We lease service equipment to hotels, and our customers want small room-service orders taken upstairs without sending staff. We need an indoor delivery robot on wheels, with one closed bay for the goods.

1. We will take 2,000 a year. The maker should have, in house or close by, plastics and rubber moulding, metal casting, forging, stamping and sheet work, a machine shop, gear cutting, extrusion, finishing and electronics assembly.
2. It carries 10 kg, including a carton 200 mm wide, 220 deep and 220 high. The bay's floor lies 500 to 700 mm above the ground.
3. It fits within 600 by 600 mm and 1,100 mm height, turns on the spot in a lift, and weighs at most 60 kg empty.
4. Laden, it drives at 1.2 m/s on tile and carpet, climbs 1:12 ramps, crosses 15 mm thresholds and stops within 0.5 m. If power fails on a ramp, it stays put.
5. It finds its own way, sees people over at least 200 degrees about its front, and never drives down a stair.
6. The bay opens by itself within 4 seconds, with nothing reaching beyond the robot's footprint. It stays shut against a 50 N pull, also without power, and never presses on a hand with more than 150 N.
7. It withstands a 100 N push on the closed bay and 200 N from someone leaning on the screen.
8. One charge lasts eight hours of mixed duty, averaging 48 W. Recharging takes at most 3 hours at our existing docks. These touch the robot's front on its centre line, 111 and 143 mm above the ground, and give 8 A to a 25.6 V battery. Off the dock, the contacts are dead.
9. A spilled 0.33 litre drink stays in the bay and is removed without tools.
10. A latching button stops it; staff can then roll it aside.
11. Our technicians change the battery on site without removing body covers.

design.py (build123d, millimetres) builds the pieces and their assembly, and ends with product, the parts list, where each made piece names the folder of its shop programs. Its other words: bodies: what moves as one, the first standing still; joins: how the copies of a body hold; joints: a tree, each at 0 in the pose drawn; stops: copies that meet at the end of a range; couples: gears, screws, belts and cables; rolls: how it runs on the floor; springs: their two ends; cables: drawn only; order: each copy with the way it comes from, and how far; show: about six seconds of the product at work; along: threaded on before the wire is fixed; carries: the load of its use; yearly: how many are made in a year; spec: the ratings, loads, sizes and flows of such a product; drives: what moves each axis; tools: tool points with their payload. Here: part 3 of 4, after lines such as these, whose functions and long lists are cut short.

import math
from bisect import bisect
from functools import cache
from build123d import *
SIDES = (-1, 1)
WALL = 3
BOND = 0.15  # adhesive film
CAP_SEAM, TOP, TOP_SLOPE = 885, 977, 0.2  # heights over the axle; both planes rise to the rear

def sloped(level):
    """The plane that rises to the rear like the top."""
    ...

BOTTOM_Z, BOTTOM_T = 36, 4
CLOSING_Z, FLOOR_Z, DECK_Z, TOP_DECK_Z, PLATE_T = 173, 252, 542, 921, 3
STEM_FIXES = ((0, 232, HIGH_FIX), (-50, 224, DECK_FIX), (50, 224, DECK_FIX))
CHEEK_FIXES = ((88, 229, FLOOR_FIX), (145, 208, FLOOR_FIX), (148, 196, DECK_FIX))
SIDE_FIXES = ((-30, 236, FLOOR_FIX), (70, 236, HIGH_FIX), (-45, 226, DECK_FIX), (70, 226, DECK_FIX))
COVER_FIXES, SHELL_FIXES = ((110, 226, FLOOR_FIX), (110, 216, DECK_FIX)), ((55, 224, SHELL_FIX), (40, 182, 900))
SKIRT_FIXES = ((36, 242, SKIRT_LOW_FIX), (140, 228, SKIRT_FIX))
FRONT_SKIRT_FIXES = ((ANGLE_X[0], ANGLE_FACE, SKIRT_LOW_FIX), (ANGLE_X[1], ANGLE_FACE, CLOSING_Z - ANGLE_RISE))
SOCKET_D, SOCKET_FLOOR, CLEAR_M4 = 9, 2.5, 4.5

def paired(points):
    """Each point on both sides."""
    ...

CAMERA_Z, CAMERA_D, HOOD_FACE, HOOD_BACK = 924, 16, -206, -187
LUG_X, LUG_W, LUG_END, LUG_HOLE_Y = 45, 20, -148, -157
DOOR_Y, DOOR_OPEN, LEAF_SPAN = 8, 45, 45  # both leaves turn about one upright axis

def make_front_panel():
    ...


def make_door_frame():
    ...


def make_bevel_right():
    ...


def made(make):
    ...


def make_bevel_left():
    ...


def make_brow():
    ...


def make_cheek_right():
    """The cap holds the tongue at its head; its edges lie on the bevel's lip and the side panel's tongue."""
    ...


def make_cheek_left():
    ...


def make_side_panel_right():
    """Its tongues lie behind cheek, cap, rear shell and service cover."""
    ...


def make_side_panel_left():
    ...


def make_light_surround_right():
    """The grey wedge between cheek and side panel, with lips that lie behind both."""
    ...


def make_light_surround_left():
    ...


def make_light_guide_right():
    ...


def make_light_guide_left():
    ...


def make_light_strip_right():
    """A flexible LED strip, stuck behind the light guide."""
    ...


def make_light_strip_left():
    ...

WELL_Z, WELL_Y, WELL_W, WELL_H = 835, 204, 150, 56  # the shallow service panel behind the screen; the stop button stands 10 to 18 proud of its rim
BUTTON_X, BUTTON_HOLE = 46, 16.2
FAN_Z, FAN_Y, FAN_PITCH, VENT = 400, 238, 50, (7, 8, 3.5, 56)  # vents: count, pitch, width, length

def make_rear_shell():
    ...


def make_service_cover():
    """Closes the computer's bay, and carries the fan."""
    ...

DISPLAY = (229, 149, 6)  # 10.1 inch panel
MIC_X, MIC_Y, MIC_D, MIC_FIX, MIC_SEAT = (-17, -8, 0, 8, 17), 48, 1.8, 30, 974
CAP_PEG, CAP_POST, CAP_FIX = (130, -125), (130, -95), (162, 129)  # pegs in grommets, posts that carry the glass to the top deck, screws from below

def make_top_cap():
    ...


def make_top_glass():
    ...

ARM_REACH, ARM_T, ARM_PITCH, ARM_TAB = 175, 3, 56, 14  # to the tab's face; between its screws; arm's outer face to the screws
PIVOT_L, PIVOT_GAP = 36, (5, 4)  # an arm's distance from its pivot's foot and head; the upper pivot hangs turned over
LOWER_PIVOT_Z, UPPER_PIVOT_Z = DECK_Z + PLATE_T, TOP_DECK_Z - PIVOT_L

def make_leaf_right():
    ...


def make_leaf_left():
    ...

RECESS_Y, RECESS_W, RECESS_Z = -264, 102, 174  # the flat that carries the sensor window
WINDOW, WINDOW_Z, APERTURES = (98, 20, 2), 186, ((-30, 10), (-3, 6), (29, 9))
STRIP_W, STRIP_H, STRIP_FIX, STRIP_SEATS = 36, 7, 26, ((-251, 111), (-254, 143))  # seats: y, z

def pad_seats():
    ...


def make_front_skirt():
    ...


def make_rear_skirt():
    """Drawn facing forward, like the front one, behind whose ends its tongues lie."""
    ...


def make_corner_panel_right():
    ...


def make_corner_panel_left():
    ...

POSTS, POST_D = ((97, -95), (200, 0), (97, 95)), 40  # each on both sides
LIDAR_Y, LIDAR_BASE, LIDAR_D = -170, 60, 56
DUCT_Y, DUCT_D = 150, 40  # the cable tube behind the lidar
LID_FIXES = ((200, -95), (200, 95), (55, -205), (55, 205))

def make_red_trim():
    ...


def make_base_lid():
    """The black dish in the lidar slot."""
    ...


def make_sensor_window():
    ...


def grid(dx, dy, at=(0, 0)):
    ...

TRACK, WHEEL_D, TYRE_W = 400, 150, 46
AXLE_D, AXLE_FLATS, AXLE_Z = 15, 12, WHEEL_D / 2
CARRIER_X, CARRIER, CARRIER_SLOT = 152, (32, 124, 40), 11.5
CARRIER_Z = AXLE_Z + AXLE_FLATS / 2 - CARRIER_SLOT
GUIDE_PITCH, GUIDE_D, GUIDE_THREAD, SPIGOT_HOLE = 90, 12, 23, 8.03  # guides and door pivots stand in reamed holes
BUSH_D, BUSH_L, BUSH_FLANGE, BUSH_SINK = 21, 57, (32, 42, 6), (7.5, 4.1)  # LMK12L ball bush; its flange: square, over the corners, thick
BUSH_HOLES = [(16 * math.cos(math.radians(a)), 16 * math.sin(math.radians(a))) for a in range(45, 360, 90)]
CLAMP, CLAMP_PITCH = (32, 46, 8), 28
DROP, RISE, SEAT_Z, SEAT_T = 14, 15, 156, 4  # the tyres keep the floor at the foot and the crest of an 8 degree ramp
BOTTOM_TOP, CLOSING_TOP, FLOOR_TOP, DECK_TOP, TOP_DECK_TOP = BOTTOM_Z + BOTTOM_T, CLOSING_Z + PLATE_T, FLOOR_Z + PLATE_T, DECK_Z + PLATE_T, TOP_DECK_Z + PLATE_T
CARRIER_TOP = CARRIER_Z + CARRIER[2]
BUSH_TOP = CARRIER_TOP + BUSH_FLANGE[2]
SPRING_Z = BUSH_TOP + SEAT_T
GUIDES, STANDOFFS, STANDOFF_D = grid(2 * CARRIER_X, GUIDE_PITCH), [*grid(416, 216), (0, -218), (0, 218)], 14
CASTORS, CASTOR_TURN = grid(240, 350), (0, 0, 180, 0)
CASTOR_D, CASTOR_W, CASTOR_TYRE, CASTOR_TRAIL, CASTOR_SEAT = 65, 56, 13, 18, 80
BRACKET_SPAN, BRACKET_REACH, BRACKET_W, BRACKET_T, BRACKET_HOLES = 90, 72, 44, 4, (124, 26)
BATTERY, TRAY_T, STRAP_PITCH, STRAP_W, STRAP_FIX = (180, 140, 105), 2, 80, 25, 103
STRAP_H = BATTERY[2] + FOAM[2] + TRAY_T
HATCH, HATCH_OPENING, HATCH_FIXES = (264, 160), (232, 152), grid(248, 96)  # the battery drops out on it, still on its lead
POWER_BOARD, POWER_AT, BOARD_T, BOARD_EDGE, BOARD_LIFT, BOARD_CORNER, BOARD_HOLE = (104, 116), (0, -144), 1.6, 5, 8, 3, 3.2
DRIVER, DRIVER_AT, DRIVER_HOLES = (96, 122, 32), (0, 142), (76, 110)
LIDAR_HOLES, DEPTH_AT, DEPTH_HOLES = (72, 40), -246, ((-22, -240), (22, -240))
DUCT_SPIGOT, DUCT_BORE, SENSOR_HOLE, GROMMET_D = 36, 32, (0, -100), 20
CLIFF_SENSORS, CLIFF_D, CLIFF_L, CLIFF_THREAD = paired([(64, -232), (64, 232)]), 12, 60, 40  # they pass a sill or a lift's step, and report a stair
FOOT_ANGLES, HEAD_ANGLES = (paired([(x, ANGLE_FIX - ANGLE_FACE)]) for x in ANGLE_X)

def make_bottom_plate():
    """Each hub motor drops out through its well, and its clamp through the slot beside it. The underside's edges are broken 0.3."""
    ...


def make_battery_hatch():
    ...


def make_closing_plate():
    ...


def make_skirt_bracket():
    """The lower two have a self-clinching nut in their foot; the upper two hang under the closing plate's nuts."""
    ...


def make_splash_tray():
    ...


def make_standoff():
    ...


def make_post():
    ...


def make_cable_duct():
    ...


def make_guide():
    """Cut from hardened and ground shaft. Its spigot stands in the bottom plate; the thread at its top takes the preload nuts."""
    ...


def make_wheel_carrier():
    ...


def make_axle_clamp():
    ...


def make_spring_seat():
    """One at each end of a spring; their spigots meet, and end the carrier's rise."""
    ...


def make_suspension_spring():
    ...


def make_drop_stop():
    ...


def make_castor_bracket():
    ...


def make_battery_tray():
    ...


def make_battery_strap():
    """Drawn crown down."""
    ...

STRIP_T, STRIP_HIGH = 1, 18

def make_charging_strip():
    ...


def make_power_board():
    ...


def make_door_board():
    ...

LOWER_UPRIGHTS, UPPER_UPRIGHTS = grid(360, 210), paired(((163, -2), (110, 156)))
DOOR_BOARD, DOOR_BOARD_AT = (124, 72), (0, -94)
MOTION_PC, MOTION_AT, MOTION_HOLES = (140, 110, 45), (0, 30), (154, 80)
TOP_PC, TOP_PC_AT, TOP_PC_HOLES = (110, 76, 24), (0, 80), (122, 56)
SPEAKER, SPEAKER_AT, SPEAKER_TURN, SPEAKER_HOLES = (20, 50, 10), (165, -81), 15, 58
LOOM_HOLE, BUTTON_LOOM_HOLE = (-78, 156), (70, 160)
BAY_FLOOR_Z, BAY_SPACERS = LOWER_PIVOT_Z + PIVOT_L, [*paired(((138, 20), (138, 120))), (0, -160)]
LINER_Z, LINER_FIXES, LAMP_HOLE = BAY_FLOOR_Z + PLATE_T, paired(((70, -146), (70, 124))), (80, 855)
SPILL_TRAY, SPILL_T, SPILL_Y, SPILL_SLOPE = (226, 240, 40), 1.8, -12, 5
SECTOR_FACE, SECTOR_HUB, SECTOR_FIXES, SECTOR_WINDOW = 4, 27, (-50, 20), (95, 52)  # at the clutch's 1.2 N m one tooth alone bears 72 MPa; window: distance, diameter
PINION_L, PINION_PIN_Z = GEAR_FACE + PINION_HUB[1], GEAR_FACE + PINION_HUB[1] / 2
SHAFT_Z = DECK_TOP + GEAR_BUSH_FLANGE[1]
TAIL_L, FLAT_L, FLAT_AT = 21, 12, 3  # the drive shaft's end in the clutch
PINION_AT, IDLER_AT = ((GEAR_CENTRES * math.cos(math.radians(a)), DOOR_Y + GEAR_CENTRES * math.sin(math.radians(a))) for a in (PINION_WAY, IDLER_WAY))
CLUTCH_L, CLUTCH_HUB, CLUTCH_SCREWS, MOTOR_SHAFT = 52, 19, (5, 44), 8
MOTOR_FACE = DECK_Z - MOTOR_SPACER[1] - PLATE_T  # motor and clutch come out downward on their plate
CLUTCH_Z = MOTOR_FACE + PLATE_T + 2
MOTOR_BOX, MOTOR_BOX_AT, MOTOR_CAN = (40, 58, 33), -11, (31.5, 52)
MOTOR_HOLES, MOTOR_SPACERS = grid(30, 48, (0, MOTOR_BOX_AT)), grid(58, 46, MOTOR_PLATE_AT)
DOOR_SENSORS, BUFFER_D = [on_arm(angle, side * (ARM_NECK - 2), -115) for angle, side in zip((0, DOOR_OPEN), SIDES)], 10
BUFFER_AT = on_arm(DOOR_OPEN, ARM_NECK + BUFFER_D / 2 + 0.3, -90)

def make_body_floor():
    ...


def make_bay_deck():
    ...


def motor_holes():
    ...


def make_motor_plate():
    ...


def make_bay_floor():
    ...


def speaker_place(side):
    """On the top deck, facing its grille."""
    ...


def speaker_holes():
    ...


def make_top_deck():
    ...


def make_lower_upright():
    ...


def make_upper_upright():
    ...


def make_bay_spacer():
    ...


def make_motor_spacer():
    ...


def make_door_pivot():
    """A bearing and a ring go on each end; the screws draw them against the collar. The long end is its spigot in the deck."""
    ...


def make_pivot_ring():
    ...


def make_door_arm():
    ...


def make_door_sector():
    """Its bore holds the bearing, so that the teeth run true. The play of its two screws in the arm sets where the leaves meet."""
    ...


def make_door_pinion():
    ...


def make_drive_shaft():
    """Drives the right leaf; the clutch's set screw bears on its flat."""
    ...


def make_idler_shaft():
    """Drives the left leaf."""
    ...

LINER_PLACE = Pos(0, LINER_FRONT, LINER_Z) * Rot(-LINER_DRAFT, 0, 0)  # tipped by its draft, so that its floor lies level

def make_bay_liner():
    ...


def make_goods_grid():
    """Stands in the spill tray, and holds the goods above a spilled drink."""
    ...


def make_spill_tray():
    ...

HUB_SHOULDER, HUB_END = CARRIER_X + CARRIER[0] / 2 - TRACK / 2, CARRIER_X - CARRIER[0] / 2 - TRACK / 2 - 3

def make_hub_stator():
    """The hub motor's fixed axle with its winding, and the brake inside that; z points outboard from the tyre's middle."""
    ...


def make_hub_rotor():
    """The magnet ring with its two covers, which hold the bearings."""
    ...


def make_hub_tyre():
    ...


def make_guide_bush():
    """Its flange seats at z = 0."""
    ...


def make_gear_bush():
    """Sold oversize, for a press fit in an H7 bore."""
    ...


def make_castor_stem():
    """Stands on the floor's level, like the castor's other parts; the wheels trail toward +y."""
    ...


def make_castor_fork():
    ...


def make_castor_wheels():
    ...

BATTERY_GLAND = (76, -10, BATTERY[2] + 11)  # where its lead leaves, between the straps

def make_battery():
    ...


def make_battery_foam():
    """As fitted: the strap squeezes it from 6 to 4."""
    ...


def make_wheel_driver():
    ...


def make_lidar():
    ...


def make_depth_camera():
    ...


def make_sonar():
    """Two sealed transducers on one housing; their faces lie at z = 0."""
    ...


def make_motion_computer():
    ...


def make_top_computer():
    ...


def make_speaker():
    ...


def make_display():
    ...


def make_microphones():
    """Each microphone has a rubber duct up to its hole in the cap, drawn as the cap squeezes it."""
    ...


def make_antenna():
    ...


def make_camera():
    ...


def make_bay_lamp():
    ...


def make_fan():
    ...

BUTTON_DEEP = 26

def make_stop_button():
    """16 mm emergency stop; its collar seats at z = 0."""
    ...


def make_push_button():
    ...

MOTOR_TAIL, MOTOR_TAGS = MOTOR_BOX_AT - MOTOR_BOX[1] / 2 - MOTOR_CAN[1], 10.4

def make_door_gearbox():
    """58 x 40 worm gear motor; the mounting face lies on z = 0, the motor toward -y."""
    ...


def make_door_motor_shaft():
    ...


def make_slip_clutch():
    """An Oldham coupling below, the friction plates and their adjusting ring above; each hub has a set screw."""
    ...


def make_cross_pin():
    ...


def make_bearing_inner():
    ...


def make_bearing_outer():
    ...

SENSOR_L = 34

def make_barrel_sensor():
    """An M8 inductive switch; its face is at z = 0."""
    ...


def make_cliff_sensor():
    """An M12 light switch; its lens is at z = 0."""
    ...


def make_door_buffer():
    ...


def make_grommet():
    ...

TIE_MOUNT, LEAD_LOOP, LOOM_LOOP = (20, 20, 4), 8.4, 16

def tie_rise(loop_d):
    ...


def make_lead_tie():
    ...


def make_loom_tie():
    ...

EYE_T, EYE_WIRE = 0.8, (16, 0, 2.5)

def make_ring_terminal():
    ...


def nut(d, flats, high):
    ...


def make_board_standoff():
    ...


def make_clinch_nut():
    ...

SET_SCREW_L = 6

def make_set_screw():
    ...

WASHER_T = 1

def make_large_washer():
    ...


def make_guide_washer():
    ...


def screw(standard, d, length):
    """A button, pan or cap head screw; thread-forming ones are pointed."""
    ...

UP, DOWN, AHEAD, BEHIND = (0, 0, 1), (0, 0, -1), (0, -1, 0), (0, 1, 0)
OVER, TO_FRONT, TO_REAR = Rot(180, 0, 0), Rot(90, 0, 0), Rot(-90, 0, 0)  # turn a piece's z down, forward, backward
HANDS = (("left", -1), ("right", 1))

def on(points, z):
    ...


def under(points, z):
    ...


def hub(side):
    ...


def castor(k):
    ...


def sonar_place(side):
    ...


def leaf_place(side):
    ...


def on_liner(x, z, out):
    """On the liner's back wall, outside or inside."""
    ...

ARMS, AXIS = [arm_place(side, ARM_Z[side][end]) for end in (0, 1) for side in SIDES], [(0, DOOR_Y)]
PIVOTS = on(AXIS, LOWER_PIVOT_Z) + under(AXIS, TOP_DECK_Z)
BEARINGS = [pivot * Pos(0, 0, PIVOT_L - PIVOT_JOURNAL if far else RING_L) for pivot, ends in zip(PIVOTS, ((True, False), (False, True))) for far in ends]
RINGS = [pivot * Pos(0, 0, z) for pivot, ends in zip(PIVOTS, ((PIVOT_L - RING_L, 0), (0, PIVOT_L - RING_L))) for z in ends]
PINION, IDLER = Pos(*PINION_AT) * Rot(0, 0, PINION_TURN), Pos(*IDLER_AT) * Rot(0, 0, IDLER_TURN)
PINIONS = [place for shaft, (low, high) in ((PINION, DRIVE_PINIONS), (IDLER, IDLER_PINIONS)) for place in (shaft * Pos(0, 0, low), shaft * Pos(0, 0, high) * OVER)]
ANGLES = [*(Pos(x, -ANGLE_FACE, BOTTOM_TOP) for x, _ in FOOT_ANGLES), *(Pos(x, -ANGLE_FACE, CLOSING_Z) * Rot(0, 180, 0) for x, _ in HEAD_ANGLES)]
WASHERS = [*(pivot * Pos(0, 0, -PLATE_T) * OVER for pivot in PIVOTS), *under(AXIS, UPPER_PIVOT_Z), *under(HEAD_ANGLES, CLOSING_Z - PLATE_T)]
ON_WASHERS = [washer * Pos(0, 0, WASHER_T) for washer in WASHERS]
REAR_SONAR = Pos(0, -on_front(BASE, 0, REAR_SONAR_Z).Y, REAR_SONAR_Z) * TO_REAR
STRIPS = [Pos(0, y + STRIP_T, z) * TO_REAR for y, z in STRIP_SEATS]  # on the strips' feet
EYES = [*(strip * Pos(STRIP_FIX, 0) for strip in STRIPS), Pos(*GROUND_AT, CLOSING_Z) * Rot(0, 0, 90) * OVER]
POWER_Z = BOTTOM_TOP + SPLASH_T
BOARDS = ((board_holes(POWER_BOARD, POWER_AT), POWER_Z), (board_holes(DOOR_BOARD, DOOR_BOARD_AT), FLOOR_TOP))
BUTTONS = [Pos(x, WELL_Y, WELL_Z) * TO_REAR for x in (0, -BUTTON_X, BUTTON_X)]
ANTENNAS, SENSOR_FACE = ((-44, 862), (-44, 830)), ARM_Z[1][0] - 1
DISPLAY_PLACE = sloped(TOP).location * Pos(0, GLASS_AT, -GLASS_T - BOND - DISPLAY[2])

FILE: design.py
BATTERY_Z, LUG_TOP = BOTTOM_Z + TRAY_T, TOP_DECK_TOP + 2.35
STRAPS = [Pos(0, v * STRAP_PITCH / 2, BATTERY_Z + STRAP_H) * OVER for v in SIDES]
HUB_TIE, BODY_TIE, TIED_Z, LOOM_TIES = (106, 72), (22, 10), CLOSING_Z - BOND - tie_rise(LEAD_LOOP), (660, 800)


def behind_tabs(fixes):
    return [Pos(x, PLATE_T - y, z) * TO_REAR for x, y, z in fixes]


def in_sockets(fixes):
    return [Pos(x, y + SOCKET_FLOOR, z) * TO_REAR for x, y, z in paired(fixes)]


# every screw by its standard, size and use; machine screws and set screws are fitted with medium thread locker
SCREWS = {
    ("ISO7380", 8, 20): {"posts": under(paired(POSTS), CLOSING_Z), "floor": on(paired(POSTS), FLOOR_TOP)},
    ("ISO7380", 6, 20): {hand + " clamp": under([(side * CARRIER_X, v * CLAMP_PITCH / 2) for v in SIDES], AXLE_Z - AXLE_FLATS / 2 - CLAMP[2]) for hand, side in HANDS},
    ("ISO7380", 6, 16): {"pillars": under(STANDOFFS, BOTTOM_Z), "closing plate": on(STANDOFFS, CLOSING_TOP),
                         "lower uprights": under(LOWER_UPRIGHTS, FLOOR_Z), "bay deck": on(LOWER_UPRIGHTS, DECK_TOP),
                         "upper uprights": under(UPPER_UPRIGHTS, DECK_Z), "top deck": on(UPPER_UPRIGHTS, TOP_DECK_TOP)},
    ("ISO7380", 5, 12): {"guide feet": under(GUIDES, BOTTOM_Z - WASHER_T), "guide heads": on(GUIDES, CLOSING_TOP)},
    ("ISO4762", 4, 12): {hand + " bushes": on([(side * CARRIER_X + x, v * GUIDE_PITCH / 2 + y) for v in SIDES for x, y in BUSH_HOLES], BUSH_TOP - BUSH_SINK[1]) for hand, side in HANDS},
    ("ISO7380", 4, 10): {"spacers": under(BAY_SPACERS, DECK_Z), "bay floor": on(BAY_SPACERS + AXIS, LINER_Z), "motor spacers": on(MOTOR_SPACERS, DECK_TOP), "motor plate": under(MOTOR_SPACERS, MOTOR_FACE),
                         "skirt foot": under(FOOT_ANGLES, BOTTOM_Z), "skirt head": ON_WASHERS[3:]},
    ("ISO7380", 4, 8): {"straps": on(grid(2 * STRAP_FIX, STRAP_PITCH), BATTERY_Z + TRAY_T), "hatch": under(HATCH_FIXES, BOTTOM_Z - BOTTOM_T),
                        "brackets": on([p for at in CASTORS for p in grid(*BRACKET_HOLES, at)], CLOSING_TOP), "lid": on(paired(LID_FIXES), CLOSING_TOP + SOCKET_FLOOR),
                        **{f"{name} {end}": in_sockets([fix]) for name, fixes in (("rear skirt", SKIRT_FIXES), ("cover", COVER_FIXES), ("shell", SHELL_FIXES)) for end, fix in zip(("foot", "head"), fixes)},
                        "motion computer": on(grid(*MOTION_HOLES, MOTION_AT), FLOOR_TOP + 2), "door motor": on(motor_holes(), MOTOR_FACE + PLATE_T),
                        **{f"sector {k}": [arm * Pos(0, y) * OVER for y in SECTOR_FIXES] for k, arm in enumerate(ARMS, 1)},
                        **{f"arm {k}": [arm * Pos(u * ARM_PITCH / 2, -ARM_REACH - SOCKET_FLOOR, ARM_TAB) * TO_FRONT for u in SIDES] for k, arm in enumerate(ARMS, 1)},
                        "lower pivot": ON_WASHERS[:1], "upper pivot": ON_WASHERS[1:2], "pivot washer": ON_WASHERS[2:3], "liner": on(LINER_FIXES, LINER_Z + WALL), "lugs": on(paired([(LUG_X, LUG_HOLE_Y)]), LUG_TOP)},
    ("ISO7380", 4, 6): {"wheel driver": on(grid(*DRIVER_HOLES, DRIVER_AT), BOTTOM_TOP + 2)},
    ("ISO7045", 3, 8): {"depth camera": under(DEPTH_HOLES, CLOSING_Z)},
    ("ISO7045", 3, 6): {**{name: on(holes, z + BOARD_LIFT + BOARD_T) for name, (holes, z) in zip(("power board", "door board"), BOARDS)}, "lidar": on(grid(*LIDAR_HOLES, (0, LIDAR_Y)), CLOSING_TOP + 2),
                        "top deck units": on(grid(*TOP_PC_HOLES, TOP_PC_AT) + speaker_holes(), TOP_DECK_TOP + 2), "ground": [EYES[-1] * Pos(0, 0, EYE_T)]},
    ("TAPPING", 4.2, 16): {"cap": under(paired([CAP_FIX]), TOP_DECK_Z)},
    ("TAPPING", 3.5, 25): {"fan": [Pos(x, FAN_Y - 15, z) * TO_FRONT for x, z in grid(FAN_PITCH, FAN_PITCH, (0, FAN_Z))]},
    ("TAPPING", 3.5, 13): {"corner panels": [Pos(x, y + SOCKET_FLOOR, z) * TO_REAR for x, y, z in paired(pad_seats())],
                           "skirt brackets": behind_tabs(paired(FRONT_SKIRT_FIXES)),
                           **{hand + " side": [Pos(side * (x - PLATE_T), y, z) * Rot(0, -side * 90, 0) for y, x, z in SIDE_FIXES] for hand, side in HANDS},
                           "stem": behind_tabs(STEM_FIXES), "cheeks": behind_tabs(paired(CHEEK_FIXES))},
    ("TAPPING", 2.9, 9.5): {"strips": [strip * Pos(side * STRIP_FIX, 0, EYE_T * (side > 0)) for strip in STRIPS for side in SIDES], "microphones": under(paired([(MIC_FIX, MIC_Y)]), MIC_SEAT - 2)},
}
# the screws that go into self-clinching nuts: what they clamp, and the piece that has the nuts, or one for each
CLINCHED = {"rear skirt head": (SOCKET_FLOOR, "Closing plate-1"), "lid": (SOCKET_FLOOR, "Closing plate-1"), "skirt head": (WASHER_T + PLATE_T, "Closing plate-1"),
            "skirt foot": (BOTTOM_T, "Skirt bracket-1", "Skirt bracket-2"), "cover foot": (SOCKET_FLOOR, "Body floor-1"), "motion computer": (2, "Body floor-1"),
            "cover head": (SOCKET_FLOOR, "Bay deck-1"), "shell foot": (SOCKET_FLOOR, "Bay deck-1"), "liner": (WALL, "Bay floor-1"),
            "shell head": (SOCKET_FLOOR, "Top deck-1"), "lugs": (LUG_TOP - TOP_DECK_TOP, "Top deck-1"), **{f"arm {k}": (SOCKET_FLOOR, f"Door arm-{k}") for k in range(1, 5)}}


def kind_of(use):
    return next(kind for kind in SCREWS if use in SCREWS[kind])


CLINCH_NUTS = [(use, plates[k % len(plates)], place * Pos(0, 0, -grip - PLATE_T) * OVER) for use, (grip, *plates) in CLINCHED.items() for k, place in enumerate(SCREWS[kind_of(use)][use])]


def placed(*kind):
    return [place * screw(*kind) for places in SCREWS[kind].values() for place in places]


if __name__ == "__main__":
    assembly = Compound(children=[
        Location() * made(make_bottom_plate),  # Bottom plate-1
        *[p * made(make_standoff) for p in on(STANDOFFS, BOTTOM_TOP)],  # Standoff
        *[p * made(make_guide) for p in on(GUIDES, BOTTOM_TOP)],  # Guide
        *[p * made(make_guide_washer) for p in under(GUIDES, BOTTOM_Z)],  # Guide washer
        *[p * made(make_drop_stop) for p in on(GUIDES, BOTTOM_TOP)],  # Drop stop
        *[Pos(side * CARRIER_X, 0, CARRIER_Z) * made(make_wheel_carrier) for side in SIDES],  # Wheel carrier
        *[p * made(make_guide_bush) for p in on(GUIDES, CARRIER_TOP)],  # Guide bush
        *[Pos(side * CARRIER_X, 0, AXLE_Z - AXLE_FLATS / 2 - CLAMP[2]) * made(make_axle_clamp) for side in SIDES],  # Axle clamp
        *[hub(side) * made(make_hub_stator) for side in SIDES],  # Hub stator
        *[hub(side) * made(make_hub_rotor) for side in SIDES],  # Hub rotor
        *[hub(side) * made(make_hub_tyre) for side in SIDES],  # Tyre
        *[p * made(make_suspension_spring) for p in on(GUIDES, SPRING_Z)],  # Suspension spring
        *[p * made(make_spring_seat) for p in on(GUIDES, SEAT_Z) + under(GUIDES, SPRING_Z)],  # Spring seat
        *[p * nut(10, 16, 5) for k in (0, 1) for p in on(GUIDES, SEAT_Z + SEAT_T + 5 * k)],  # Preload nut
        Location() * made(make_battery_hatch),  # Battery hatch-1
        Pos(0, 0, BOTTOM_Z) * made(make_battery_tray),  # Battery tray-1
        Pos(0, 0, BATTERY_Z) * made(make_battery),  # Battery-1
        *[strap * made(make_battery_strap) for strap in STRAPS],  # Battery strap
        *[strap * Pos(0, 0, TRAY_T + BOND) * made(make_battery_foam) for strap in STRAPS],  # Battery foam
        *[p * made(make_board_standoff) for holes, z in BOARDS for p in on(holes, z)],  # Board standoff
        Pos(*POWER_AT, BOTTOM_TOP) * made(make_splash_tray),  # Splash tray-1
        Pos(*POWER_AT, POWER_Z + BOARD_LIFT) * made(make_power_board),  # Power board-1
        *[p * made(make_cliff_sensor) for p in under(CLIFF_SENSORS, BOTTOM_Z)],  # Cliff sensor
        *[p * nut(CLIFF_D, 17, 4) for p in on(CLIFF_SENSORS, BOTTOM_TOP)],  # Cliff sensor nut
        Pos(*DRIVER_AT, BOTTOM_TOP) * made(make_wheel_driver),  # Wheel driver-1
        Location() * made(make_closing_plate),  # Closing plate-1
        *[p * made(make_castor_bracket) for p in on(CASTORS, CASTOR_SEAT)],  # Castor bracket
        *[castor(k) * made(make_castor_stem) for k in range(4)],  # Castor stem
        *[castor(k) * made(make_castor_fork) for k in range(4)],  # Castor fork
        *[castor(k) * Pos(0, CASTOR_TRAIL, CASTOR_D / 2) * Rot(0, 90, 0) * made(make_castor_wheels) for k in range(4)],  # Castor wheels
        *[p * nut(10, 16, 11.4) for p in on(CASTORS, CASTOR_SEAT + BRACKET_T)],  # Castor nut
        *[p * made(make_post) for p in on(paired(POSTS), CLOSING_TOP)],  # Post
        Pos(0, DUCT_Y, CLOSING_TOP) * made(make_cable_duct),  # Cable duct-1
        *[p * made(make_grommet) for p in on([SENSOR_HOLE], CLOSING_Z) + on([LOOM_HOLE, BUTTON_LOOM_HOLE], DECK_Z) + on([LOOM_HOLE, *paired([CAP_PEG])], TOP_DECK_Z)],  # Grommet
        *[p * made(make_lead_tie) for p in under([*paired([HUB_TIE]), BODY_TIE], CLOSING_Z - BOND)],  # Lead tie
        *[on_liner(LOOM_HOLE[0], z, True) * made(make_loom_tie) for z in LOOM_TIES],  # Loom tie
        Pos(0, LIDAR_Y, CLOSING_TOP) * made(make_lidar),  # Lidar-1
        Pos(0, DEPTH_AT, CLOSING_TOP) * made(make_depth_camera),  # Depth camera-1
        Location() * made(make_front_skirt),  # Front skirt-1
        *[p * made(make_skirt_bracket) for p in ANGLES],  # Skirt bracket
        Location() * made(make_corner_panel_left),  # Corner panel left-1
        Location() * made(make_corner_panel_right),  # Corner panel right-1
        *[p * made(make_sonar) for p in (*map(sonar_place, SIDES), REAR_SONAR)],  # Sonar
        *[strip * Pos(0, 0, -STRIP_HIGH) * made(make_charging_strip) for strip in STRIPS],  # Charging strip
        *[p * made(make_ring_terminal) for p in EYES],  # Ring terminal
        Pos(0, RECESS_Y - BOND, WINDOW_Z) * TO_FRONT * made(make_sensor_window),  # Sensor window-1
        Rot(0, 0, 180) * made(make_rear_skirt),  # Rear skirt-1
        Location() * made(make_red_trim),  # Red trim-1
        Location() * made(make_base_lid),  # Base lid-1
        Location() * made(make_body_floor),  # Body floor-1
        *[p * made(make_lower_upright) for p in on(LOWER_UPRIGHTS, FLOOR_TOP)],  # Lower upright
        Pos(*MOTION_AT, FLOOR_TOP) * made(make_motion_computer),  # Motion computer-1
        Pos(*DOOR_BOARD_AT, FLOOR_TOP + BOARD_LIFT) * made(make_door_board),  # Door board-1
        Location() * made(make_bay_deck),  # Bay deck-1
        *[p * made(make_motor_spacer) for p in on(MOTOR_SPACERS, MOTOR_FACE + PLATE_T)],  # Motor spacer
        Location() * made(make_motor_plate),  # Motor plate-1
        Pos(*PINION_AT, MOTOR_FACE) * made(make_door_gearbox),  # Door gear motor-1
        PINION * Pos(0, 0, MOTOR_FACE) * made(make_door_motor_shaft),  # Door motor shaft-1
        PINION * Pos(0, 0, CLUTCH_Z) * made(make_slip_clutch),  # Slip clutch-1
        *[PINION * Pos(FLAT_AT + SET_SCREW_L, 0, CLUTCH_Z + z) * Rot(0, 90, 0) * made(make_set_screw) for z in CLUTCH_SCREWS],  # Set screw
        PINION * Pos(0, 0, SHAFT_Z) * made(make_drive_shaft),  # Drive shaft-1
        IDLER * Pos(0, 0, SHAFT_Z) * made(make_idler_shaft),  # Idler shaft-1
        *[p * made(make_door_pinion) for p in PINIONS],  # Door pinion
        *[p * Pos(0, 0, PINION_PIN_Z) * Rot(0, 90, 0) * made(make_cross_pin) for p in PINIONS],  # Cross pin
        *[p * made(make_gear_bush) for p in on([PINION_AT, IDLER_AT], DECK_TOP) + under([PINION_AT, IDLER_AT], TOP_DECK_Z)],  # Gear bush
        *[p * made(make_barrel_sensor) for p in on(DOOR_SENSORS, SENSOR_FACE)],  # Door sensor
        *[p * nut(8, 13, 4) for p in under(DOOR_SENSORS, DECK_Z)],  # Sensor nut

        Pos(*BUFFER_AT, DECK_TOP) * made(make_door_buffer),  # Door buffer-1
        Pos(*BUFFER_AT, DECK_Z) * OVER * nut(4, 7, 5),  # Buffer nut-1
        *[p * made(make_door_pivot) for p in PIVOTS],  # Door pivot
        *[p * made(make_pivot_ring) for p in RINGS],  # Pivot ring
        *[p * made(make_bearing_inner) for p in BEARINGS],  # Bearing inner ring
        *[p * made(make_bearing_outer) for p in BEARINGS],  # Bearing outer ring
        *[p * made(make_large_washer) for p in WASHERS],  # Large washer
        *[arm * made(make_door_arm) for arm in ARMS],  # Door arm
        *[arm * Pos(0, 0, ARM_T) * made(make_door_sector) for arm in ARMS],  # Door sector
        leaf_place(-1) * made(make_leaf_left),  # Leaf left-1
        leaf_place(1) * made(make_leaf_right),  # Leaf right-1
        *[p * made(make_bay_spacer) for p in on(BAY_SPACERS, DECK_TOP)],  # Bay spacer
        Location() * made(make_bay_floor),  # Bay floor-1
        LINER_PLACE * made(make_bay_liner),  # Bay liner-1
        on_liner(0, LAMP_HOLE[1], False) * made(make_bay_lamp),  # Bay lamp-1
        *[on_liner(x, z, True) * made(make_antenna) for x, z in ANTENNAS],  # Antenna
        Pos(0, SPILL_Y, LINER_Z + WALL) * made(make_spill_tray),  # Spill tray-1
        Pos(0, SPILL_Y, LINER_Z + WALL + SPILL_T) * made(make_goods_grid),  # Goods grid-1
        *[p * made(make_upper_upright) for p in on(UPPER_UPRIGHTS, DECK_TOP)],  # Upper upright
        Location() * made(make_top_deck),  # Top deck-1
        Pos(*TOP_PC_AT, TOP_DECK_TOP) * made(make_top_computer),  # Top computer-1
        *[speaker_place(side) * made(make_speaker) for side in SIDES],  # Speaker
        Location() * made(make_side_panel_left),  # Side panel left-1
        Location() * made(make_side_panel_right),  # Side panel right-1
        Location() * made(make_light_surround_left),  # Light surround left-1
        Location() * made(make_light_surround_right),  # Light surround right-1
        Location() * made(make_light_guide_left),  # Light guide left-1
        Location() * made(make_light_guide_right),  # Light guide right-1
        Location() * made(make_light_strip_left),  # Light strip left-1
        Location() * made(make_light_strip_right),  # Light strip right-1
        Location() * made(make_front_panel),  # Front panel-1
        Location() * made(make_door_frame),  # Door frame-1
        Location() * made(make_bevel_left),  # Bevel left-1
        Location() * made(make_bevel_right),  # Bevel right-1
        Location() * made(make_brow),  # Brow-1
        Pos(0, HOOD_FACE, CAMERA_Z) * TO_FRONT * made(make_camera),  # Camera-1
        Location() * made(make_cheek_left),  # Cheek left-1
        Location() * made(make_cheek_right),  # Cheek right-1
        Location() * made(make_rear_shell),  # Rear shell-1
        Location() * made(make_service_cover),  # Service cover-1
        Pos(0, FAN_Y - 15, FAN_Z) * TO_REAR * made(make_fan),  # Fan-1
        BUTTONS[0] * made(make_stop_button),  # Stop button-1
        *[p * made(make_push_button) for p in BUTTONS[1:]],  # Push button
        *[p * Pos(0, 0, -WALL - 2.5) * nut(16, 19, 2.5) for p in BUTTONS],  # Button nut
        Location() * made(make_top_cap),  # Top cap-1
        Pos(0, MIC_Y, MIC_SEAT - 2) * made(make_microphones),  # Microphones-1
        sloped(TOP).location * made(make_top_glass),  # Top glass-1
        DISPLAY_PLACE * made(make_display),  # Display-1
        *[p * made(make_clinch_nut) for *_, p in CLINCH_NUTS],  # Clinch nut
        *placed("ISO7380", 8, 20),  # Screw M8x20
        *placed("ISO7380", 6, 20),  # Screw M6x20
        *placed("ISO7380", 6, 16),  # Screw M6x16
        *placed("ISO7380", 5, 12),  # Screw M5x12
        *placed("ISO4762", 4, 12),  # Screw M4x12
        *placed("ISO7380", 4, 10),  # Screw M4x10
        *placed("ISO7380", 4, 8),  # Screw M4x8
        *placed("ISO7380", 4, 6),  # Screw M4x6
        *placed("ISO7045", 3, 8),  # Screw M3x8
        *placed("ISO7045", 3, 6),  # Screw M3x6
        *placed("TAPPING", 4.2, 16),  # Screw 4.2x16
        *placed("TAPPING", 3.5, 25),  # Screw 3.5x25
        *placed("TAPPING", 3.5, 13),  # Screw 3.5x13
        *placed("TAPPING", 2.9, 9.5),  # Screw 2.9x9.5
    ])


# ---------------------------------------------------------------- parts list
def size_name(standard, d, length):
    return f"{'' if standard == 'TAPPING' else 'M'}{d}x{length}"


def screws(use):
    """The copies of the screws that have this use."""
    kind = kind_of(use)
    uses = [name for name, places in SCREWS[kind].items() for _ in places]
    return [f"Screw {size_name(*kind)}-{k + 1}" for k, name in enumerate(uses) if name == use]


def clinch_nuts(plate, use=None):
    """The copies of the self-clinching nuts in a piece, or those of one use."""
    return [f"Clinch nut-{k}" for k, (name, holder, _) in enumerate(CLINCH_NUTS, 1) if holder == plate and use in (None, name)]


def copies(piece, first=1, last=None):
    return [f"{piece}-{k}" for k in range(first, (last or first) + 1)]


def thread(male, d, pitch, z0, z1, x=0, y=0):
    return {"male": male, "d": d, "pitch": pitch, "from": [x, y, z0], "to": [x, y, z1]}


def unit(name, grams, finish="black plastic", material="ABS", threads=()):
    return {"bought": name, "grams": grams, "finish": finish, "material": material, **({"threads": list(threads)} if threads else {})}


WHITE, BLACK, GREY = "#f0f1f3 paint", "#18191b paint", "#6b6f73 paint"
STEEL, SHEET_ALU, BAR_ALU = "mild steel S235", "aluminium 5052-H32", "aluminium 6061-T6"
MADE = {
    ("ABS", WHITE): ("Cheek left", "Cheek right", "Side panel left", "Side panel right", "Bevel left", "Bevel right", "Brow", "Rear shell", "Service cover", "Top cap", "Leaf left", "Leaf right"),
    ("ABS", BLACK): ("Front panel", "Front skirt", "Rear skirt"),
    ("ABS", GREY): ("Corner panel left", "Corner panel right", "Light surround left", "Light surround right"),
    ("ABS", "#2a2b2d plastic"): ("Door frame",),
    ("ABS", "#18191b plastic"): ("Base lid",),
    ("ABS", "#e2403c plastic"): ("Red trim",),
    ("ABS", "#c9ccd0 plastic"): ("Bay liner",),
    ("PP", "#55595e plastic"): ("Spill tray",),
    ("PC", "#19b9a8 plastic"): ("Light guide left", "Light guide right"),
    ("acrylic", "#26282b plastic"): ("Sensor window",),
    ("acetal (POM)", "black plastic"): ("Spring seat",),
    ("rubber", "black rubber"): ("Drop stop",),
    (STEEL, BLACK): ("Bottom plate", "Battery hatch", "Closing plate", "Body floor"),
    (STEEL, "zinc steel"): ("Castor bracket", "Battery tray", "Battery strap", "Door arm", "Door sector", "Motor plate", "Axle clamp", "Skirt bracket", "Splash tray"),
    (SHEET_ALU, "aluminium"): ("Bay deck", "Bay floor", "Top deck", "Goods grid"),
    (BAR_ALU, "aluminium"): ("Wheel carrier", "Standoff", "Bay spacer", "Motor spacer"),
    (BAR_ALU, BLACK): ("Post", "Cable duct"),
    ("aluminium 6063-T6", "aluminium"): ("Lower upright", "Upper upright"),
    ("stainless steel 303", "stainless steel"): ("Door pivot", "Pivot ring", "Drive shaft", "Idler shaft"),
    ("hardened shaft steel", "steel"): ("Guide",),
    ("spring steel", "zinc steel"): ("Suspension spring",),
    ("brass C360", "brass"): ("Door pinion",),
    ("brass C260", "chrome"): ("Charging strip",),  # bright nickel
    ("FR4", "green plastic"): ("Power board", "Door board"),
}
HUB_MOTOR = "brushless hub motor 24 V 150 W, 5 N m, 9 N m peak, 480 rpm unloaded, with encoder, spring-applied 4 N m brake and 150 mm solid tyre"
CASTOR = "twin-wheel swivel castor 65 mm, stem M10 x 16, 50 kg"
DOOR_MOTOR = "self-locking worm gear motor 12 V 15 W, 60 rpm, 1 N m, 58 x 40, 8 mm D-shaft"
BEARING = "flanged ball bearing F688-2Z, 8 x 16 x 5"
BOUGHT = {
    "Hub stator": unit(HUB_MOTOR, 1450, "steel", "steel C45"),
    "Hub rotor": unit(HUB_MOTOR, 950, BLACK, "aluminium A380"),
    "Tyre": unit(HUB_MOTOR, 400, "black rubber", "TPU"),
    "Castor stem": unit(CASTOR, 55, "zinc steel", STEEL, [thread(True, 10, 1.5, CASTOR_SEAT, CASTOR_SEAT + 16)]),
    "Castor fork": unit(CASTOR, 110, material="PA6"),
    "Castor wheels": unit(CASTOR, 120, material="PA6"),
    "Guide bush": unit("linear ball bush LMK12LUU, 12 x 21 x 57, square flange, sealed, 810 N", 110, "steel", "bearing steel 100Cr6"),
    "Gear bush": unit("flanged plain bush 8 x 10 x 5.5, flange 15, plastic", 0.4, material="acetal (POM)"),
    "Battery foam": unit("self-adhesive EPDM foam tape 25 x 6, 160 long", 3, "black rubber", "foam"),
    "Lead tie": unit("cable tie 3.6 x 140 on a self-adhesive mount 20 x 20, nylon", 2, material="PA6"),
    "Loom tie": unit("cable tie 3.6 x 200 on a self-adhesive mount 20 x 20, nylon", 2, material="PA6"),
    "Battery": unit("lithium iron phosphate battery 25.6 V 18 Ah, 8S3P of 32700 cells, with protection board, thermistor and a 400 mm lead with XT60 plug", 4000, "#2c5aa0 plastic"),
    "Wheel driver": unit("two-channel brushless servo driver 24 V, 2 x 15 A, 30 A peak, CAN, with a stop input and terminals for the brakes", 450, "aluminium", BAR_ALU),
    "Lidar": unit("planar time-of-flight lidar 12 V 4 W, 40 m", 230),
    "Depth camera": unit("depth camera 5 V 2 W, USB, 0.15 to 3 m, view 50 degrees high", 90, threads=[thread(False, 3, 0.5, 0, 7, x, y - DEPTH_AT) for x, y in DEPTH_HOLES]),
    "Sonar": unit("ultrasonic range sensor 12 V 0.2 W, two sealed 16 mm transducers, RS485", 25, "#4c5054 plastic"),
    "Motion computer": unit("fanless computer 12 V 12 W with inertial unit, 8 GB, CAN", 750, "aluminium", BAR_ALU),
    "Top computer": unit("touch-screen computer 12 V 6 W with Wi-Fi, 4G and audio amplifier, 8 GB", 220, "aluminium", BAR_ALU),
    "Speaker": unit("side-firing box speaker 4 ohm 3 W", 18),
    "Display": unit("10.1 inch touch display 1280 x 800, 3 W", 380),
    "Top glass": unit("toughened cover glass 290 x 183 x 3, tinted", 370, "#16181d plastic", "glass"),  # smoked glass, through which the display shows
    "Microphones": unit("microphone array 5 V 0.3 W, USB", 8),
    "Antenna": unit("self-adhesive antenna, Wi-Fi and 4G", 2),
    "Camera": unit("camera module 5 V 0.5 W, USB, in a 16 mm barrel", 12),
    "Bay lamp": unit("LED bar 12 V 2 W, white", 20, "white plastic"),
    "Light strip left": unit("flexible LED strip 12 V 1 W, teal, left", 5, "white plastic", "PET"),
    "Light strip right": unit("flexible LED strip 12 V 1 W, teal, right", 5, "white plastic", "PET"),
    "Fan": unit("fan 12 V 1.2 W, 60 mm square, 15 deep", 30),
    "Stop button": unit("emergency stop button 16 mm, 30 mm head, twist release, 2 NC, 3 A", 22, "red plastic", threads=[thread(True, 16, 1, 0, -10)]),
    "Push button": unit("momentary panel push button 16 mm, flush, 3 A", 15, "stainless steel", "stainless steel 304", [thread(True, 16, 1, 0, -18)]),
    "Button nut": unit("thin panel nut M16x1, hexagon 19, 2.5 thick, brass", 2.4, "chrome", "brass C360", [thread(False, 16, 1, 0, 2.5)]),
    "Door gear motor": unit(DOOR_MOTOR, 390, "zinc steel", "zinc", [thread(False, 4, 0.7, 0, -6, *p) for p in MOTOR_HOLES]),
    "Door motor shaft": unit(DOOR_MOTOR, 18.7, "steel", "steel C45"),
    "Slip clutch": unit("adjustable friction clutch with Oldham coupling, 26 x 52, bores 8, to 1.3 N m, set to 1.2 N m", 70, "aluminium", BAR_ALU,
                        [{"male": False, "d": 4, "pitch": 0.7, "from": [CLUTCH_HUB / 2, 0, z], "to": [MOTOR_SHAFT / 2, 0, z]} for z in CLUTCH_SCREWS]),
    "Cross pin": unit("slotted spring pin ISO 8752 2.5 x 14, heavy duty", 0.3, "blackened steel", "spring steel"),
    "Bearing inner ring": unit(BEARING, 1.4, "steel", "bearing steel 100Cr6"),
    "Bearing outer ring": unit(BEARING, 2.7, "steel", "bearing steel 100Cr6"),
    "Door sensor": unit("inductive proximity switch M8x1, 12 V, PNP, 2 mm", 9, "chrome", "brass C360", [thread(True, 8, 1, 0, -28)]),
    "Cliff sensor": unit("diffuse light switch M12x1 with background suppression, 12 V, PNP, to 100 mm, set to 80 mm", 20, "chrome", "brass C360", [thread(True, CLIFF_D, 1, 0, -CLIFF_THREAD)]),
    "Cliff sensor nut": unit("thin panel nut M12x1, hexagon 17, 4 thick, brass", 4.6, "chrome", "brass C360", [thread(False, CLIFF_D, 1, 0, 4)]),
    "Door buffer": unit("rubber bump stop 10 x 10 with stud M4 x 10", 2.5, "black rubber", "rubber", [thread(True, 4, 0.7, 0, -10)]),
    "Grommet": {**unit("push-in grommet with a tapered lip, rubber, hole 20, bore 15, sheet 3", 2.2, "black rubber", "rubber"), "flexible": True},
    "Ring terminal": unit("insulated crimp eye 3.2 mm for 2.5 mm2 wire", 0.7, "blue plastic", "copper"),
    "Board standoff": unit("brass board spacer M3, 8 high, with a 6 mm stud", 1.8, "brass", "brass C360", [thread(True, 3, 0.5, 0, -6), thread(False, 3, 0.5, BOARD_LIFT, 1.5)]),
    "Large washer": unit("large washer ISO7093 M4, 12 x 1, zinc steel", 0.8, "zinc steel", STEEL),
    "Guide washer": unit("large washer ISO7093 M5, 15 x 1, zinc steel", 1.2, "zinc steel", STEEL),
    **{name: {"bought": standard} for name, standard in (("Preload nut", "ISO4035 M10"), ("Castor nut", "ISO7040 M10"), ("Sensor nut", "ISO4035 M8x1"), ("Set screw", f"ISO4026 M4x{SET_SCREW_L}"),
                                                         ("Buffer nut", "ISO10511 M4"), ("Clinch nut", "CLINCH M4"))},
    **{f"Screw {size_name(*kind)}": {"bought": f"{kind[0]} {size_name(*kind)}"} for kind in SCREWS},
}

# ---------------------------------------------------------------- what moves
BODIES, JOINTS, STOPS = {"frame": ["Bottom plate-1"]}, [], []
for n, (hand, side) in enumerate(HANDS, 1):
    BODIES[hand + " carrier"] = [f"Wheel carrier-{n}", f"Axle clamp-{n}", f"Hub stator-{n}", *copies("Guide bush", 2 * n - 1, 2 * n), *copies("Spring seat", 2 * n + 3, 2 * n + 4),
                                 *screws(hand + " clamp"), *screws(hand + " bushes")]
    BODIES[hand + " wheel"] = [f"Hub rotor-{n}", f"Tyre-{n}"]
    BODIES[hand + " leaf"] = [f"Leaf {hand}-1", *(copy for k in (n, n + 2) for copy in (f"Door arm-{k}", f"Door sector-{k}", f"Bearing outer ring-{k}", *screws(f"sector {k}"), *screws(f"arm {k}"),
                                                                                       *clinch_nuts(f"Door arm-{k}")))]
    JOINTS += [{"name": hand + " suspension", "type": "slide", "on": "frame", "moves": hand + " carrier", "at": [side * CARRIER_X, GUIDE_PITCH / 2, AXLE_Z], "axis": UP, "range": [-DROP, RISE]},
               {"name": hand + " wheel", "type": "hinge", "on": hand + " carrier", "moves": hand + " wheel", "at": [side * TRACK / 2, 0, AXLE_Z], "axis": [1, 0, 0]},
               {"name": hand + " door", "type": "hinge", "on": "frame", "moves": hand + " leaf", "at": [0, DOOR_Y, LOWER_PIVOT_Z + PIVOT_L / 2], "axis": UP, "range": sorted((0, side * DOOR_OPEN))}]
    STOPS += [{"joint": hand + " suspension", "at": -DROP, "between": [f"Guide bush-{2 * n - 1}", f"Drop stop-{2 * n - 1}"]},
              {"joint": hand + " suspension", "at": RISE, "between": [f"Spring seat-{2 * n + 3}", f"Spring seat-{2 * n - 1}"]}]
for n, (x, y) in enumerate(CASTORS, 1):
    BODIES.update({f"castor {n}": [f"Castor fork-{n}"], f"castor wheels {n}": [f"Castor wheels-{n}"]})
    JOINTS += [{"name": f"castor swivel {n}", "type": "hinge", "on": "frame", "moves": f"castor {n}", "at": [x, y, CASTOR_SEAT - 15], "axis": UP},
               {"name": f"castor wheel {n}", "type": "hinge", "on": f"castor {n}", "moves": f"castor wheels {n}", "at": list((castor(n - 1) * Pos(0, CASTOR_TRAIL, CASTOR_D / 2)).position), "axis": [1, 0, 0]}]
BODIES.update({"pinion": ["Drive shaft-1", *copies("Door pinion", 1, 2), *copies("Cross pin", 1, 2), "Slip clutch-1", "Door motor shaft-1", *copies("Set screw", 1, 2)],
               "idler": ["Idler shaft-1", *copies("Door pinion", 3, 4), *copies("Cross pin", 3, 4)]})
JOINTS += [{"name": "door " + name, "type": "hinge", "on": "frame", "moves": name, "at": [*at, DECK_TOP], "axis": UP} for name, at in (("pinion", PINION_AT), ("idler", IDLER_AT))]

GLUED = [*((piece, "Front panel") for piece in ("Door frame", "Bevel left", "Bevel right", "Brow")), ("Camera", "Brow"), ("Sensor window", "Front skirt"), ("Bay lamp", "Bay liner"), ("Top glass", "Top cap"), ("Display", "Top glass"),
         *((f"{a} {hand}", f"{b} {hand}") for hand, _ in HANDS for a, b in (("Light surround", "Side panel"), ("Light guide", "Light surround"), ("Light strip", "Light surround")))]
JOINS = [*([f"{a}-1", f"{b}-1", "glue"] for a, b in GLUED), *([f"Sonar-{n}", f"Corner panel {hand}-1", "glue"] for n, (hand, _) in enumerate(HANDS, 1)), *([copy, "Bay liner-1", "glue"] for copy in copies("Antenna", 1, 2)),
         ["Sonar-3", "Rear skirt-1", "glue"], *([f"Bearing outer ring-{k}", f"Door sector-{k}", "press"] for k in range(1, 5)),
         *([f"Cross pin-{k + 1}", copy, "press"] for k in range(4) for copy in (f"Door pinion-{k + 1}", ("Drive shaft-1", "Idler shaft-1")[k // 2])),
         *([f"Gear bush-{k + 1}", ("Bay deck-1", "Top deck-1")[k // 2], "press"] for k in range(4)), *([f"Clinch nut-{k}", plate, "press"] for k, (_, plate, _) in enumerate(CLINCH_NUTS, 1)),
         *([f"Battery foam-{n}", f"Battery strap-{n}", "glue"] for n in (1, 2)), *([f"Ring terminal-{n}", f"Charging strip-{n}", "solder"] for n in (1, 2)),
         *([copy, "Closing plate-1", "glue"] for copy in copies("Lead tie", 1, 3)), *([copy, "Bay liner-1", "glue"] for copy in copies("Loom tie", 1, 2)),
         ["Spill tray-1", "Bay liner-1", "rests"], ["Goods grid-1", "Spill tray-1", "rests"]]


# ---------------------------------------------------------------- wiring
def cable(d, *corners, finish="black rubber", first="frame"):
    """A cable from corner to corner, with bends of more than three diameters' radius."""
    points = [Vector(p) for p in corners]
    ways = [(b - a).normalized() for a, b in zip(points, points[1:])]
    through = [(points[0], ways[0])]
    for corner, u, v in zip(points[1:], ways, ways[1:]):
        run = 3.3 * d * math.tan(math.radians(u.get_angle(v)) / 2) + 1
        through += [(corner - u * run, u), (corner + v * run, v)]
    through.append((points[-1], ways[-1]))
    return {"d": d, "finish": finish, "through": [[first if k == 0 else "frame", [round(c, 1) for c in p], [round(c, 3) for c in way]] for k, (p, way) in enumerate(through)]}


# where each lead meets its board, from the board's middle
POWER_PLUGS = {"battery": (34, 40), "ground": (29.5, 40), "drive": (-32, 40), "halt": (-21.5, 52), "body": (5, 51), "charge plus": (42, -26.4), "charge minus": (42, -33.6),
               "sonar left": (-15, -52), "sonar right": (15, -52), "sonar rear": (-35.5, 52), "cliff left": (-32, -52), "cliff right": (32, -52),
               "rear cliff left": (-44, 20), "rear cliff right": (44, 20)}
DOOR_PLUGS = {"base": (16, 29), "computer": (-13, 29), "head": (-36, 29), "fan": (44, 29), "motor": (-55, 14), "light left": (-55, -14), "light right": (55, -18), "shut": (55, -3), "open": (55, 13),
              "lamp": (-36, -29), "stop": (-14, -29), "power": (10, -29), "release": (30, -29)}


def drop(plug, z):
    """The last two corners of a lead that comes down to a board from the height z."""
    (x, y), at, plate_top = (POWER_PLUGS[plug], POWER_AT, POWER_Z) if plug in POWER_PLUGS else (DOOR_PLUGS[plug], DOOR_BOARD_AT, FLOOR_TOP)
    return [(at[0] + x, at[1] + y, height) for height in (z, plate_top + BOARD_LIFT + BOARD_T)]


def riser(hole, dx, dy, *heights):
    return [(hole[0] + dx, hole[1] + dy, z) for z in heights]


DUCT, RED, LAN = (0, DUCT_Y), "red rubber", "#5b7fb5 plastic"
DRIVER_TOP, MOTION_PORT, TOP_PORT, MOTOR_TAG = BOTTOM_TOP + DRIVER[2] + 8, FLOOR_TOP + 22, TOP_DECK_TOP + 12, MOTOR_FACE - MOTOR_BOX[2] / 2
MOTION_REAR, TOP_FRONT, TOP_REAR = MOTION_AT[1] + MOTION_PC[1] / 2 + 4, TOP_PC_AT[1] - TOP_PC[1] / 2 - 3, TOP_PC_AT[1] + TOP_PC[1] / 2 + 3
TOP_SOCKET, LIGHT_LEAD = TOP_DECK_TOP + TOP_PC[2] + 2, (233, -110, 325)
BATTERY_LEAD, BUTTON_LEAD, MIC_LEAD = BATTERY_Z + BATTERY_GLAND[2], WELL_Y - BUTTON_DEEP + 4, MIC_SEAT - 3.5
# Rails: the battery gives 25.6 V through a 20 A fuse and a shunt on the power board. Its 30 A relay K1 feeds the wheel driver: 2 x 4.5 A at rated torque and full speed, 2 x 9 A for seconds.
#   22 ohms charge the driver first; the door board's controller reads the driver's rail, shuts K1 once that is up, and reports a K1 that doesn't open.
#   Behind a 5 A fuse and a transistor latch, the converter gives 12 V, 5 A, by the body loom to the door board, and from there to computers, lamps, fan, door sensors and door motor.
#   The power button or the dock sets the latch; the controller holds it, and lets go after a shutdown, on a long press or at a tenth of the charge. Each board makes its own 5 V.
#   The strips give 8 A from the dock through an ideal diode, which needs no signal: they are dead off the dock, and charge a flat or switched-off robot.
#   A ground lead ties the chassis to the battery plug's minus.
# Wheel motors: phases, encoder and brake in one lead each, to the wheel driver, which has CAN to the motion computer.
# Door motor: two wires to the door board's bridge (1.5 A limit), which senses a pinch by its current. 85 N on a leaf slips the clutch, with or without power, and the shut sensor reports it.
#   Shut and open sensors, lamps and fan: a plug each on the door board.
# Stop button: one contact cuts the door motor's bridge. The other, by way of the body loom, opens the wheel driver's stop input, which brakes within 0.6 s,
#   and cuts the charging resistor and K1's coil, which a capacitor holds for one second more; the wheels are then dead and braked, and the computers stay on.
# Release button: while it is held, it lifts the brakes straight from the 5 A fuse, also when the robot is stopped or off.
# Three sonars (RS485) and four cliff sensors: a plug each on the power board. Lidar and depth camera: the motion computer. Display, camera, microphones, speakers, antennas: the top computer.
# The leads of battery, display and microphones lie in loops, so that they are plugged with the hatch down and the cap raised.
CABLES = [
    cable(6, (*BATTERY_GLAND[:2], BATTERY_LEAD), (BATTERY_GLAND[0], 80, BATTERY_LEAD), (POWER_PLUGS["battery"][0], 80, BATTERY_LEAD), *drop("battery", BATTERY_LEAD), finish=RED),
    cable(6, *riser(DRIVER_AT, -18, 30, DRIVER_TOP, 160), *drop("drive", 160), finish=RED),
    cable(3.5, *riser(DRIVER_AT, 14, 30, DRIVER_TOP, 100), (-14, 110, 156), *drop("halt", 156)),
    *(cable(7, (side * (TRACK / 2 + HUB_END), 0, AXLE_Z), (side * HUB_TIE[0], 0, AXLE_Z), (side * HUB_TIE[0], -8, TIED_Z), (side * HUB_TIE[0], DRIVER_AT[1] - 30, TIED_Z),
            *riser(DRIVER_AT, side * 30, -30, 125, DRIVER_TOP), first=hand + " carrier") for hand, side in HANDS),
    *(cable(3, (eye * Pos(EYE_WIRE)).position, (eye * Pos(EYE_WIRE) * Pos(16, 0)).position, (56, -215, z + 6), *drop(plug, z + 6), finish=finish)
      for eye, (_, z), plug, finish in zip(EYES, STRIP_SEATS, ("charge minus", "charge plus"), ("black rubber", RED))),
    cable(2.5, (EYES[-1] * Pos(EYE_WIRE)).position, (EYES[-1] * Pos(EYE_WIRE) * Pos(14, 0)).position, *drop("ground", 100), finish="green plastic"),
    *(cable(3.5, *((sonar_place(side) * Pos(0, 0, z)).position for z in (-23, -38)), (side * 45, -212, 110), *drop("sonar " + hand, 100)) for hand, side in HANDS),
    cable(3.5, *((REAR_SONAR * Pos(0, y, -21)).position for y in (-3.5, -68)), (-44, 200, 158), (-44, 0, 158), *drop("sonar rear", 158)),
    *(cable(3, (*at, BOTTOM_Z + CLIFF_L), (*at, 116), *drop("cliff " + hand, 90)) for at, (hand, _) in zip(CLIFF_SENSORS, HANDS)),
    *(cable(3, (*at, BOTTOM_Z + CLIFF_L), (*at, 163), *drop("rear cliff " + hand, 163)) for at, (hand, _) in zip(CLIFF_SENSORS[2:], HANDS)),
    cable(8, *drop("body", TIED_Z)[::-1], (BODY_TIE[0], -40, TIED_Z), (BODY_TIE[0], 60, TIED_Z), (14, 100, 150), *riser(DUCT, 0, 8, 146, 335), *drop("base", 335)),
    cable(4, *riser(DRIVER_AT, 18, 30, DRIVER_TOP, 110), *riser(DUCT, -9, -3, 140, MOTION_PORT), (-22, 112, MOTION_PORT), (-22, MOTION_REAR, MOTION_PORT)),
    cable(4, (-3, LIDAR_Y + LIDAR_BASE / 2 + 0.6, 190), *riser(SENSOR_HOLE, -3, 2, 190, 155), *riser(DUCT, 0, -8, 155, MOTION_PORT), (0, MOTION_REAR, MOTION_PORT)),
    cable(4, (36, DEPTH_AT + 16, 186), (36, -220, 186), (44, -204, 188), (44, -128, 191), *riser(SENSOR_HOLE, 2, -1, 191, 154), *riser(DUCT, 8, -4, 154, MOTION_PORT), (22, 112, MOTION_PORT), (22, MOTION_REAR, MOTION_PORT)),
    cable(4, (-9, MOTION_AT[1] - MOTION_PC[1] / 2 - 4, MOTION_PORT + 3), *drop("computer", MOTION_PORT + 3)),
    *(cable(2, *((PINION_AT[0] + v * MOTOR_TAGS, PINION_AT[1] + MOTOR_TAIL - dy, MOTOR_TAG) for dy in (8, 28)), *((x, y - v * 2.5, z) for x, y, z in drop("motor", 330)), finish=finish)
      for v, finish in zip(SIDES, ("black rubber", RED))),
    *(cable(3, (*at, SENSOR_FACE - SENSOR_L), (*at, 460), *drop(plug, 340)) for at, plug in zip(DOOR_SENSORS, ("shut", "open"))),
    *(cable(2.5, (side * LIGHT_LEAD[0], *LIGHT_LEAD[1:]), (side * 205, -126, LIGHT_LEAD[2]), *drop("light " + hand, LIGHT_LEAD[2])) for hand, side in HANDS),
    cable(2.5, (12, FAN_Y - 8, FAN_Z - 30), (12, FAN_Y - 8, 350), *drop("fan", 350)),
    cable(2.5, on_liner(*LAMP_HOLE, False).position, (LAMP_HOLE[0], 160, LAMP_HOLE[1] - 3.6), *riser(BUTTON_LOOM_HOLE, 3, 3, 620, 450), *drop("lamp", 400)),
    *(cable(3.5, (x, BUTTON_LEAD, WELL_Z - 6), (x, BUTTON_LEAD, 780), (BUTTON_LOOM_HOLE[0] + dx, BUTTON_LEAD + dy, 660), *riser(BUTTON_LOOM_HOLE, dx, dy, 600, z + 50), *drop(plug, z))
      for x, dx, dy, plug, z in ((0, -3, -3, "stop", 390), (-BUTTON_X, -3, 3, "power", 410), (BUTTON_X, 3, -3, "release", 380))),
    cable(6, (-27, TOP_REAR, TOP_PORT), (-27, 150, TOP_PORT), *riser(LOOM_HOLE, 0, 3, 950, 450), *drop("head", 370)),
    cable(4, (-34, TOP_REAR, TOP_PORT), (-34, 140, TOP_PORT), *riser(LOOM_HOLE, 2, -3.5, 944, 330), (-45, 125, MOTION_PORT), (-45, MOTION_REAR, MOTION_PORT), finish=LAN),
    *(cable(1.2, (on_liner(x, z, True) * Pos(0, 0, 1)).position, (x, 152, z), *riser(LOOM_HOLE, -4.5, dy, 900, 962), *riser(TOP_PC_AT, port, 20, 962, TOP_SOCKET)) for (x, z), dy, port in zip(ANTENNAS, (-3, -1), (-40, 40))),
    cable(1, (DISPLAY_PLACE * Pos(20, DISPLAY[1] / 2 - 14, -2.5)).position, *((20, y, z) for y, z in ((15, 962), (15, 946), (-115, 938), (-115, 928), (10, 928), (25, TOP_PORT), (TOP_FRONT, TOP_PORT))),
          finish="white plastic"),
    cable(3, (0, HOOD_FACE + 26, CAMERA_Z + 4), (0, -130, CAMERA_Z + 4), (-20, 5, TOP_PORT), (-20, TOP_FRONT, TOP_PORT)),
    cable(3, *((x, y, MIC_LEAD) for x, y in ((0, MIC_Y + 3), (0, 70), (95, 70), (95, 130), (24, 130), (24, 100))), *riser(TOP_PC_AT, 0, 20, MIC_LEAD, TOP_SOCKET)),
    *(cable(2.5, (speaker_place(side) * Pos(-SPEAKER[0] / 2, 0, 5)).position, (side * 60, -55, 930), (side * 40, 5, TOP_PORT), (side * 40, TOP_FRONT, TOP_PORT)) for side in SIDES),
]


# ---------------------------------------------------------------- order of assembly
def put(what, way=None, travel=40):
    step = {"put": [what if what[0] == "@" or what[-1].isdigit() else what + "-1"] if isinstance(what, str) else what}
    return {**step, "from": list(way), "travel": travel} if way else step


def along(axis):
    return [round(c, 4) for c in axis.direction]


def drive_in(use, travel=0):
    """The step for these screws, which come in along their own axis."""
    kind = kind_of(use)
    return put(screws(use), along(SCREWS[kind][use][0].z_axis), travel or kind[2] + 4)


def press_in(plate):
    """The steps for a plate and its self-clinching nuts."""
    ways = {use: along(place.z_axis) for use, holder, place in CLINCH_NUTS if holder == plate}
    return [put(plate), *(put(clinch_nuts(plate, use), way, 8) for use, way in ways.items())]


def group(name, *steps, way=None, travel=40):
    return [{"group": name, "steps": list(steps)}, put("@" + name, way, travel)]


def carrier_group(n, hand):
    return group(hand + " carrier", put(f"Wheel carrier-{n}"), put(copies("Guide bush", 2 * n - 1, 2 * n), UP, 60), drive_in(hand + " bushes"), way=UP, travel=190)


def wheel_steps(n, hand):
    return [put([f"Hub stator-{n}", f"Hub rotor-{n}", f"Tyre-{n}"], DOWN, 160), put(f"Axle clamp-{n}", DOWN, 80), drive_in(hand + " clamp")]


def arm_group(k):
    """An arm with its sector and bearing; it slides onto the pivot's end."""
    inward, outward = (DOWN, UP) if k % 2 else (UP, DOWN)
    geared = group(f"sector {k}", put(f"Door sector-{k}"), put([f"Bearing inner ring-{k}", f"Bearing outer ring-{k}"], DOWN if k < 3 else UP), way=inward)
    return group(f"arm {k}", *press_in(f"Door arm-{k}"), *geared, drive_in(f"sector {k}"), way=outward) + [put(f"Pivot ring-{k}", outward)]


def shaft_group(name, first, place):
    """A shaft with its two pinions; it comes down into mesh."""
    return group(name.lower(), put(name), put(f"Door pinion-{first}", DOWN, 70), put(f"Door pinion-{first + 1}", UP, 70), put(copies("Cross pin", first, first + 1), along(place.x_axis), 20), way=UP, travel=420)


def leaf_steps(n, hand, side):
    return [put(f"Leaf {hand}", along(-leaf_place(side).y_axis), 80), drive_in(f"arm {n}", 40), drive_in(f"arm {n + 2}", 40)]


def side_group(hand, side):
    return group(hand + " side", put(f"Side panel {hand}"), *(put(f"Light {part} {hand}", (way * side, 0, 0)) for part, way in (("surround", -1), ("guide", 1), ("strip", -1))), way=(side, 0, 0), travel=120) + [drive_in(hand + " side")]
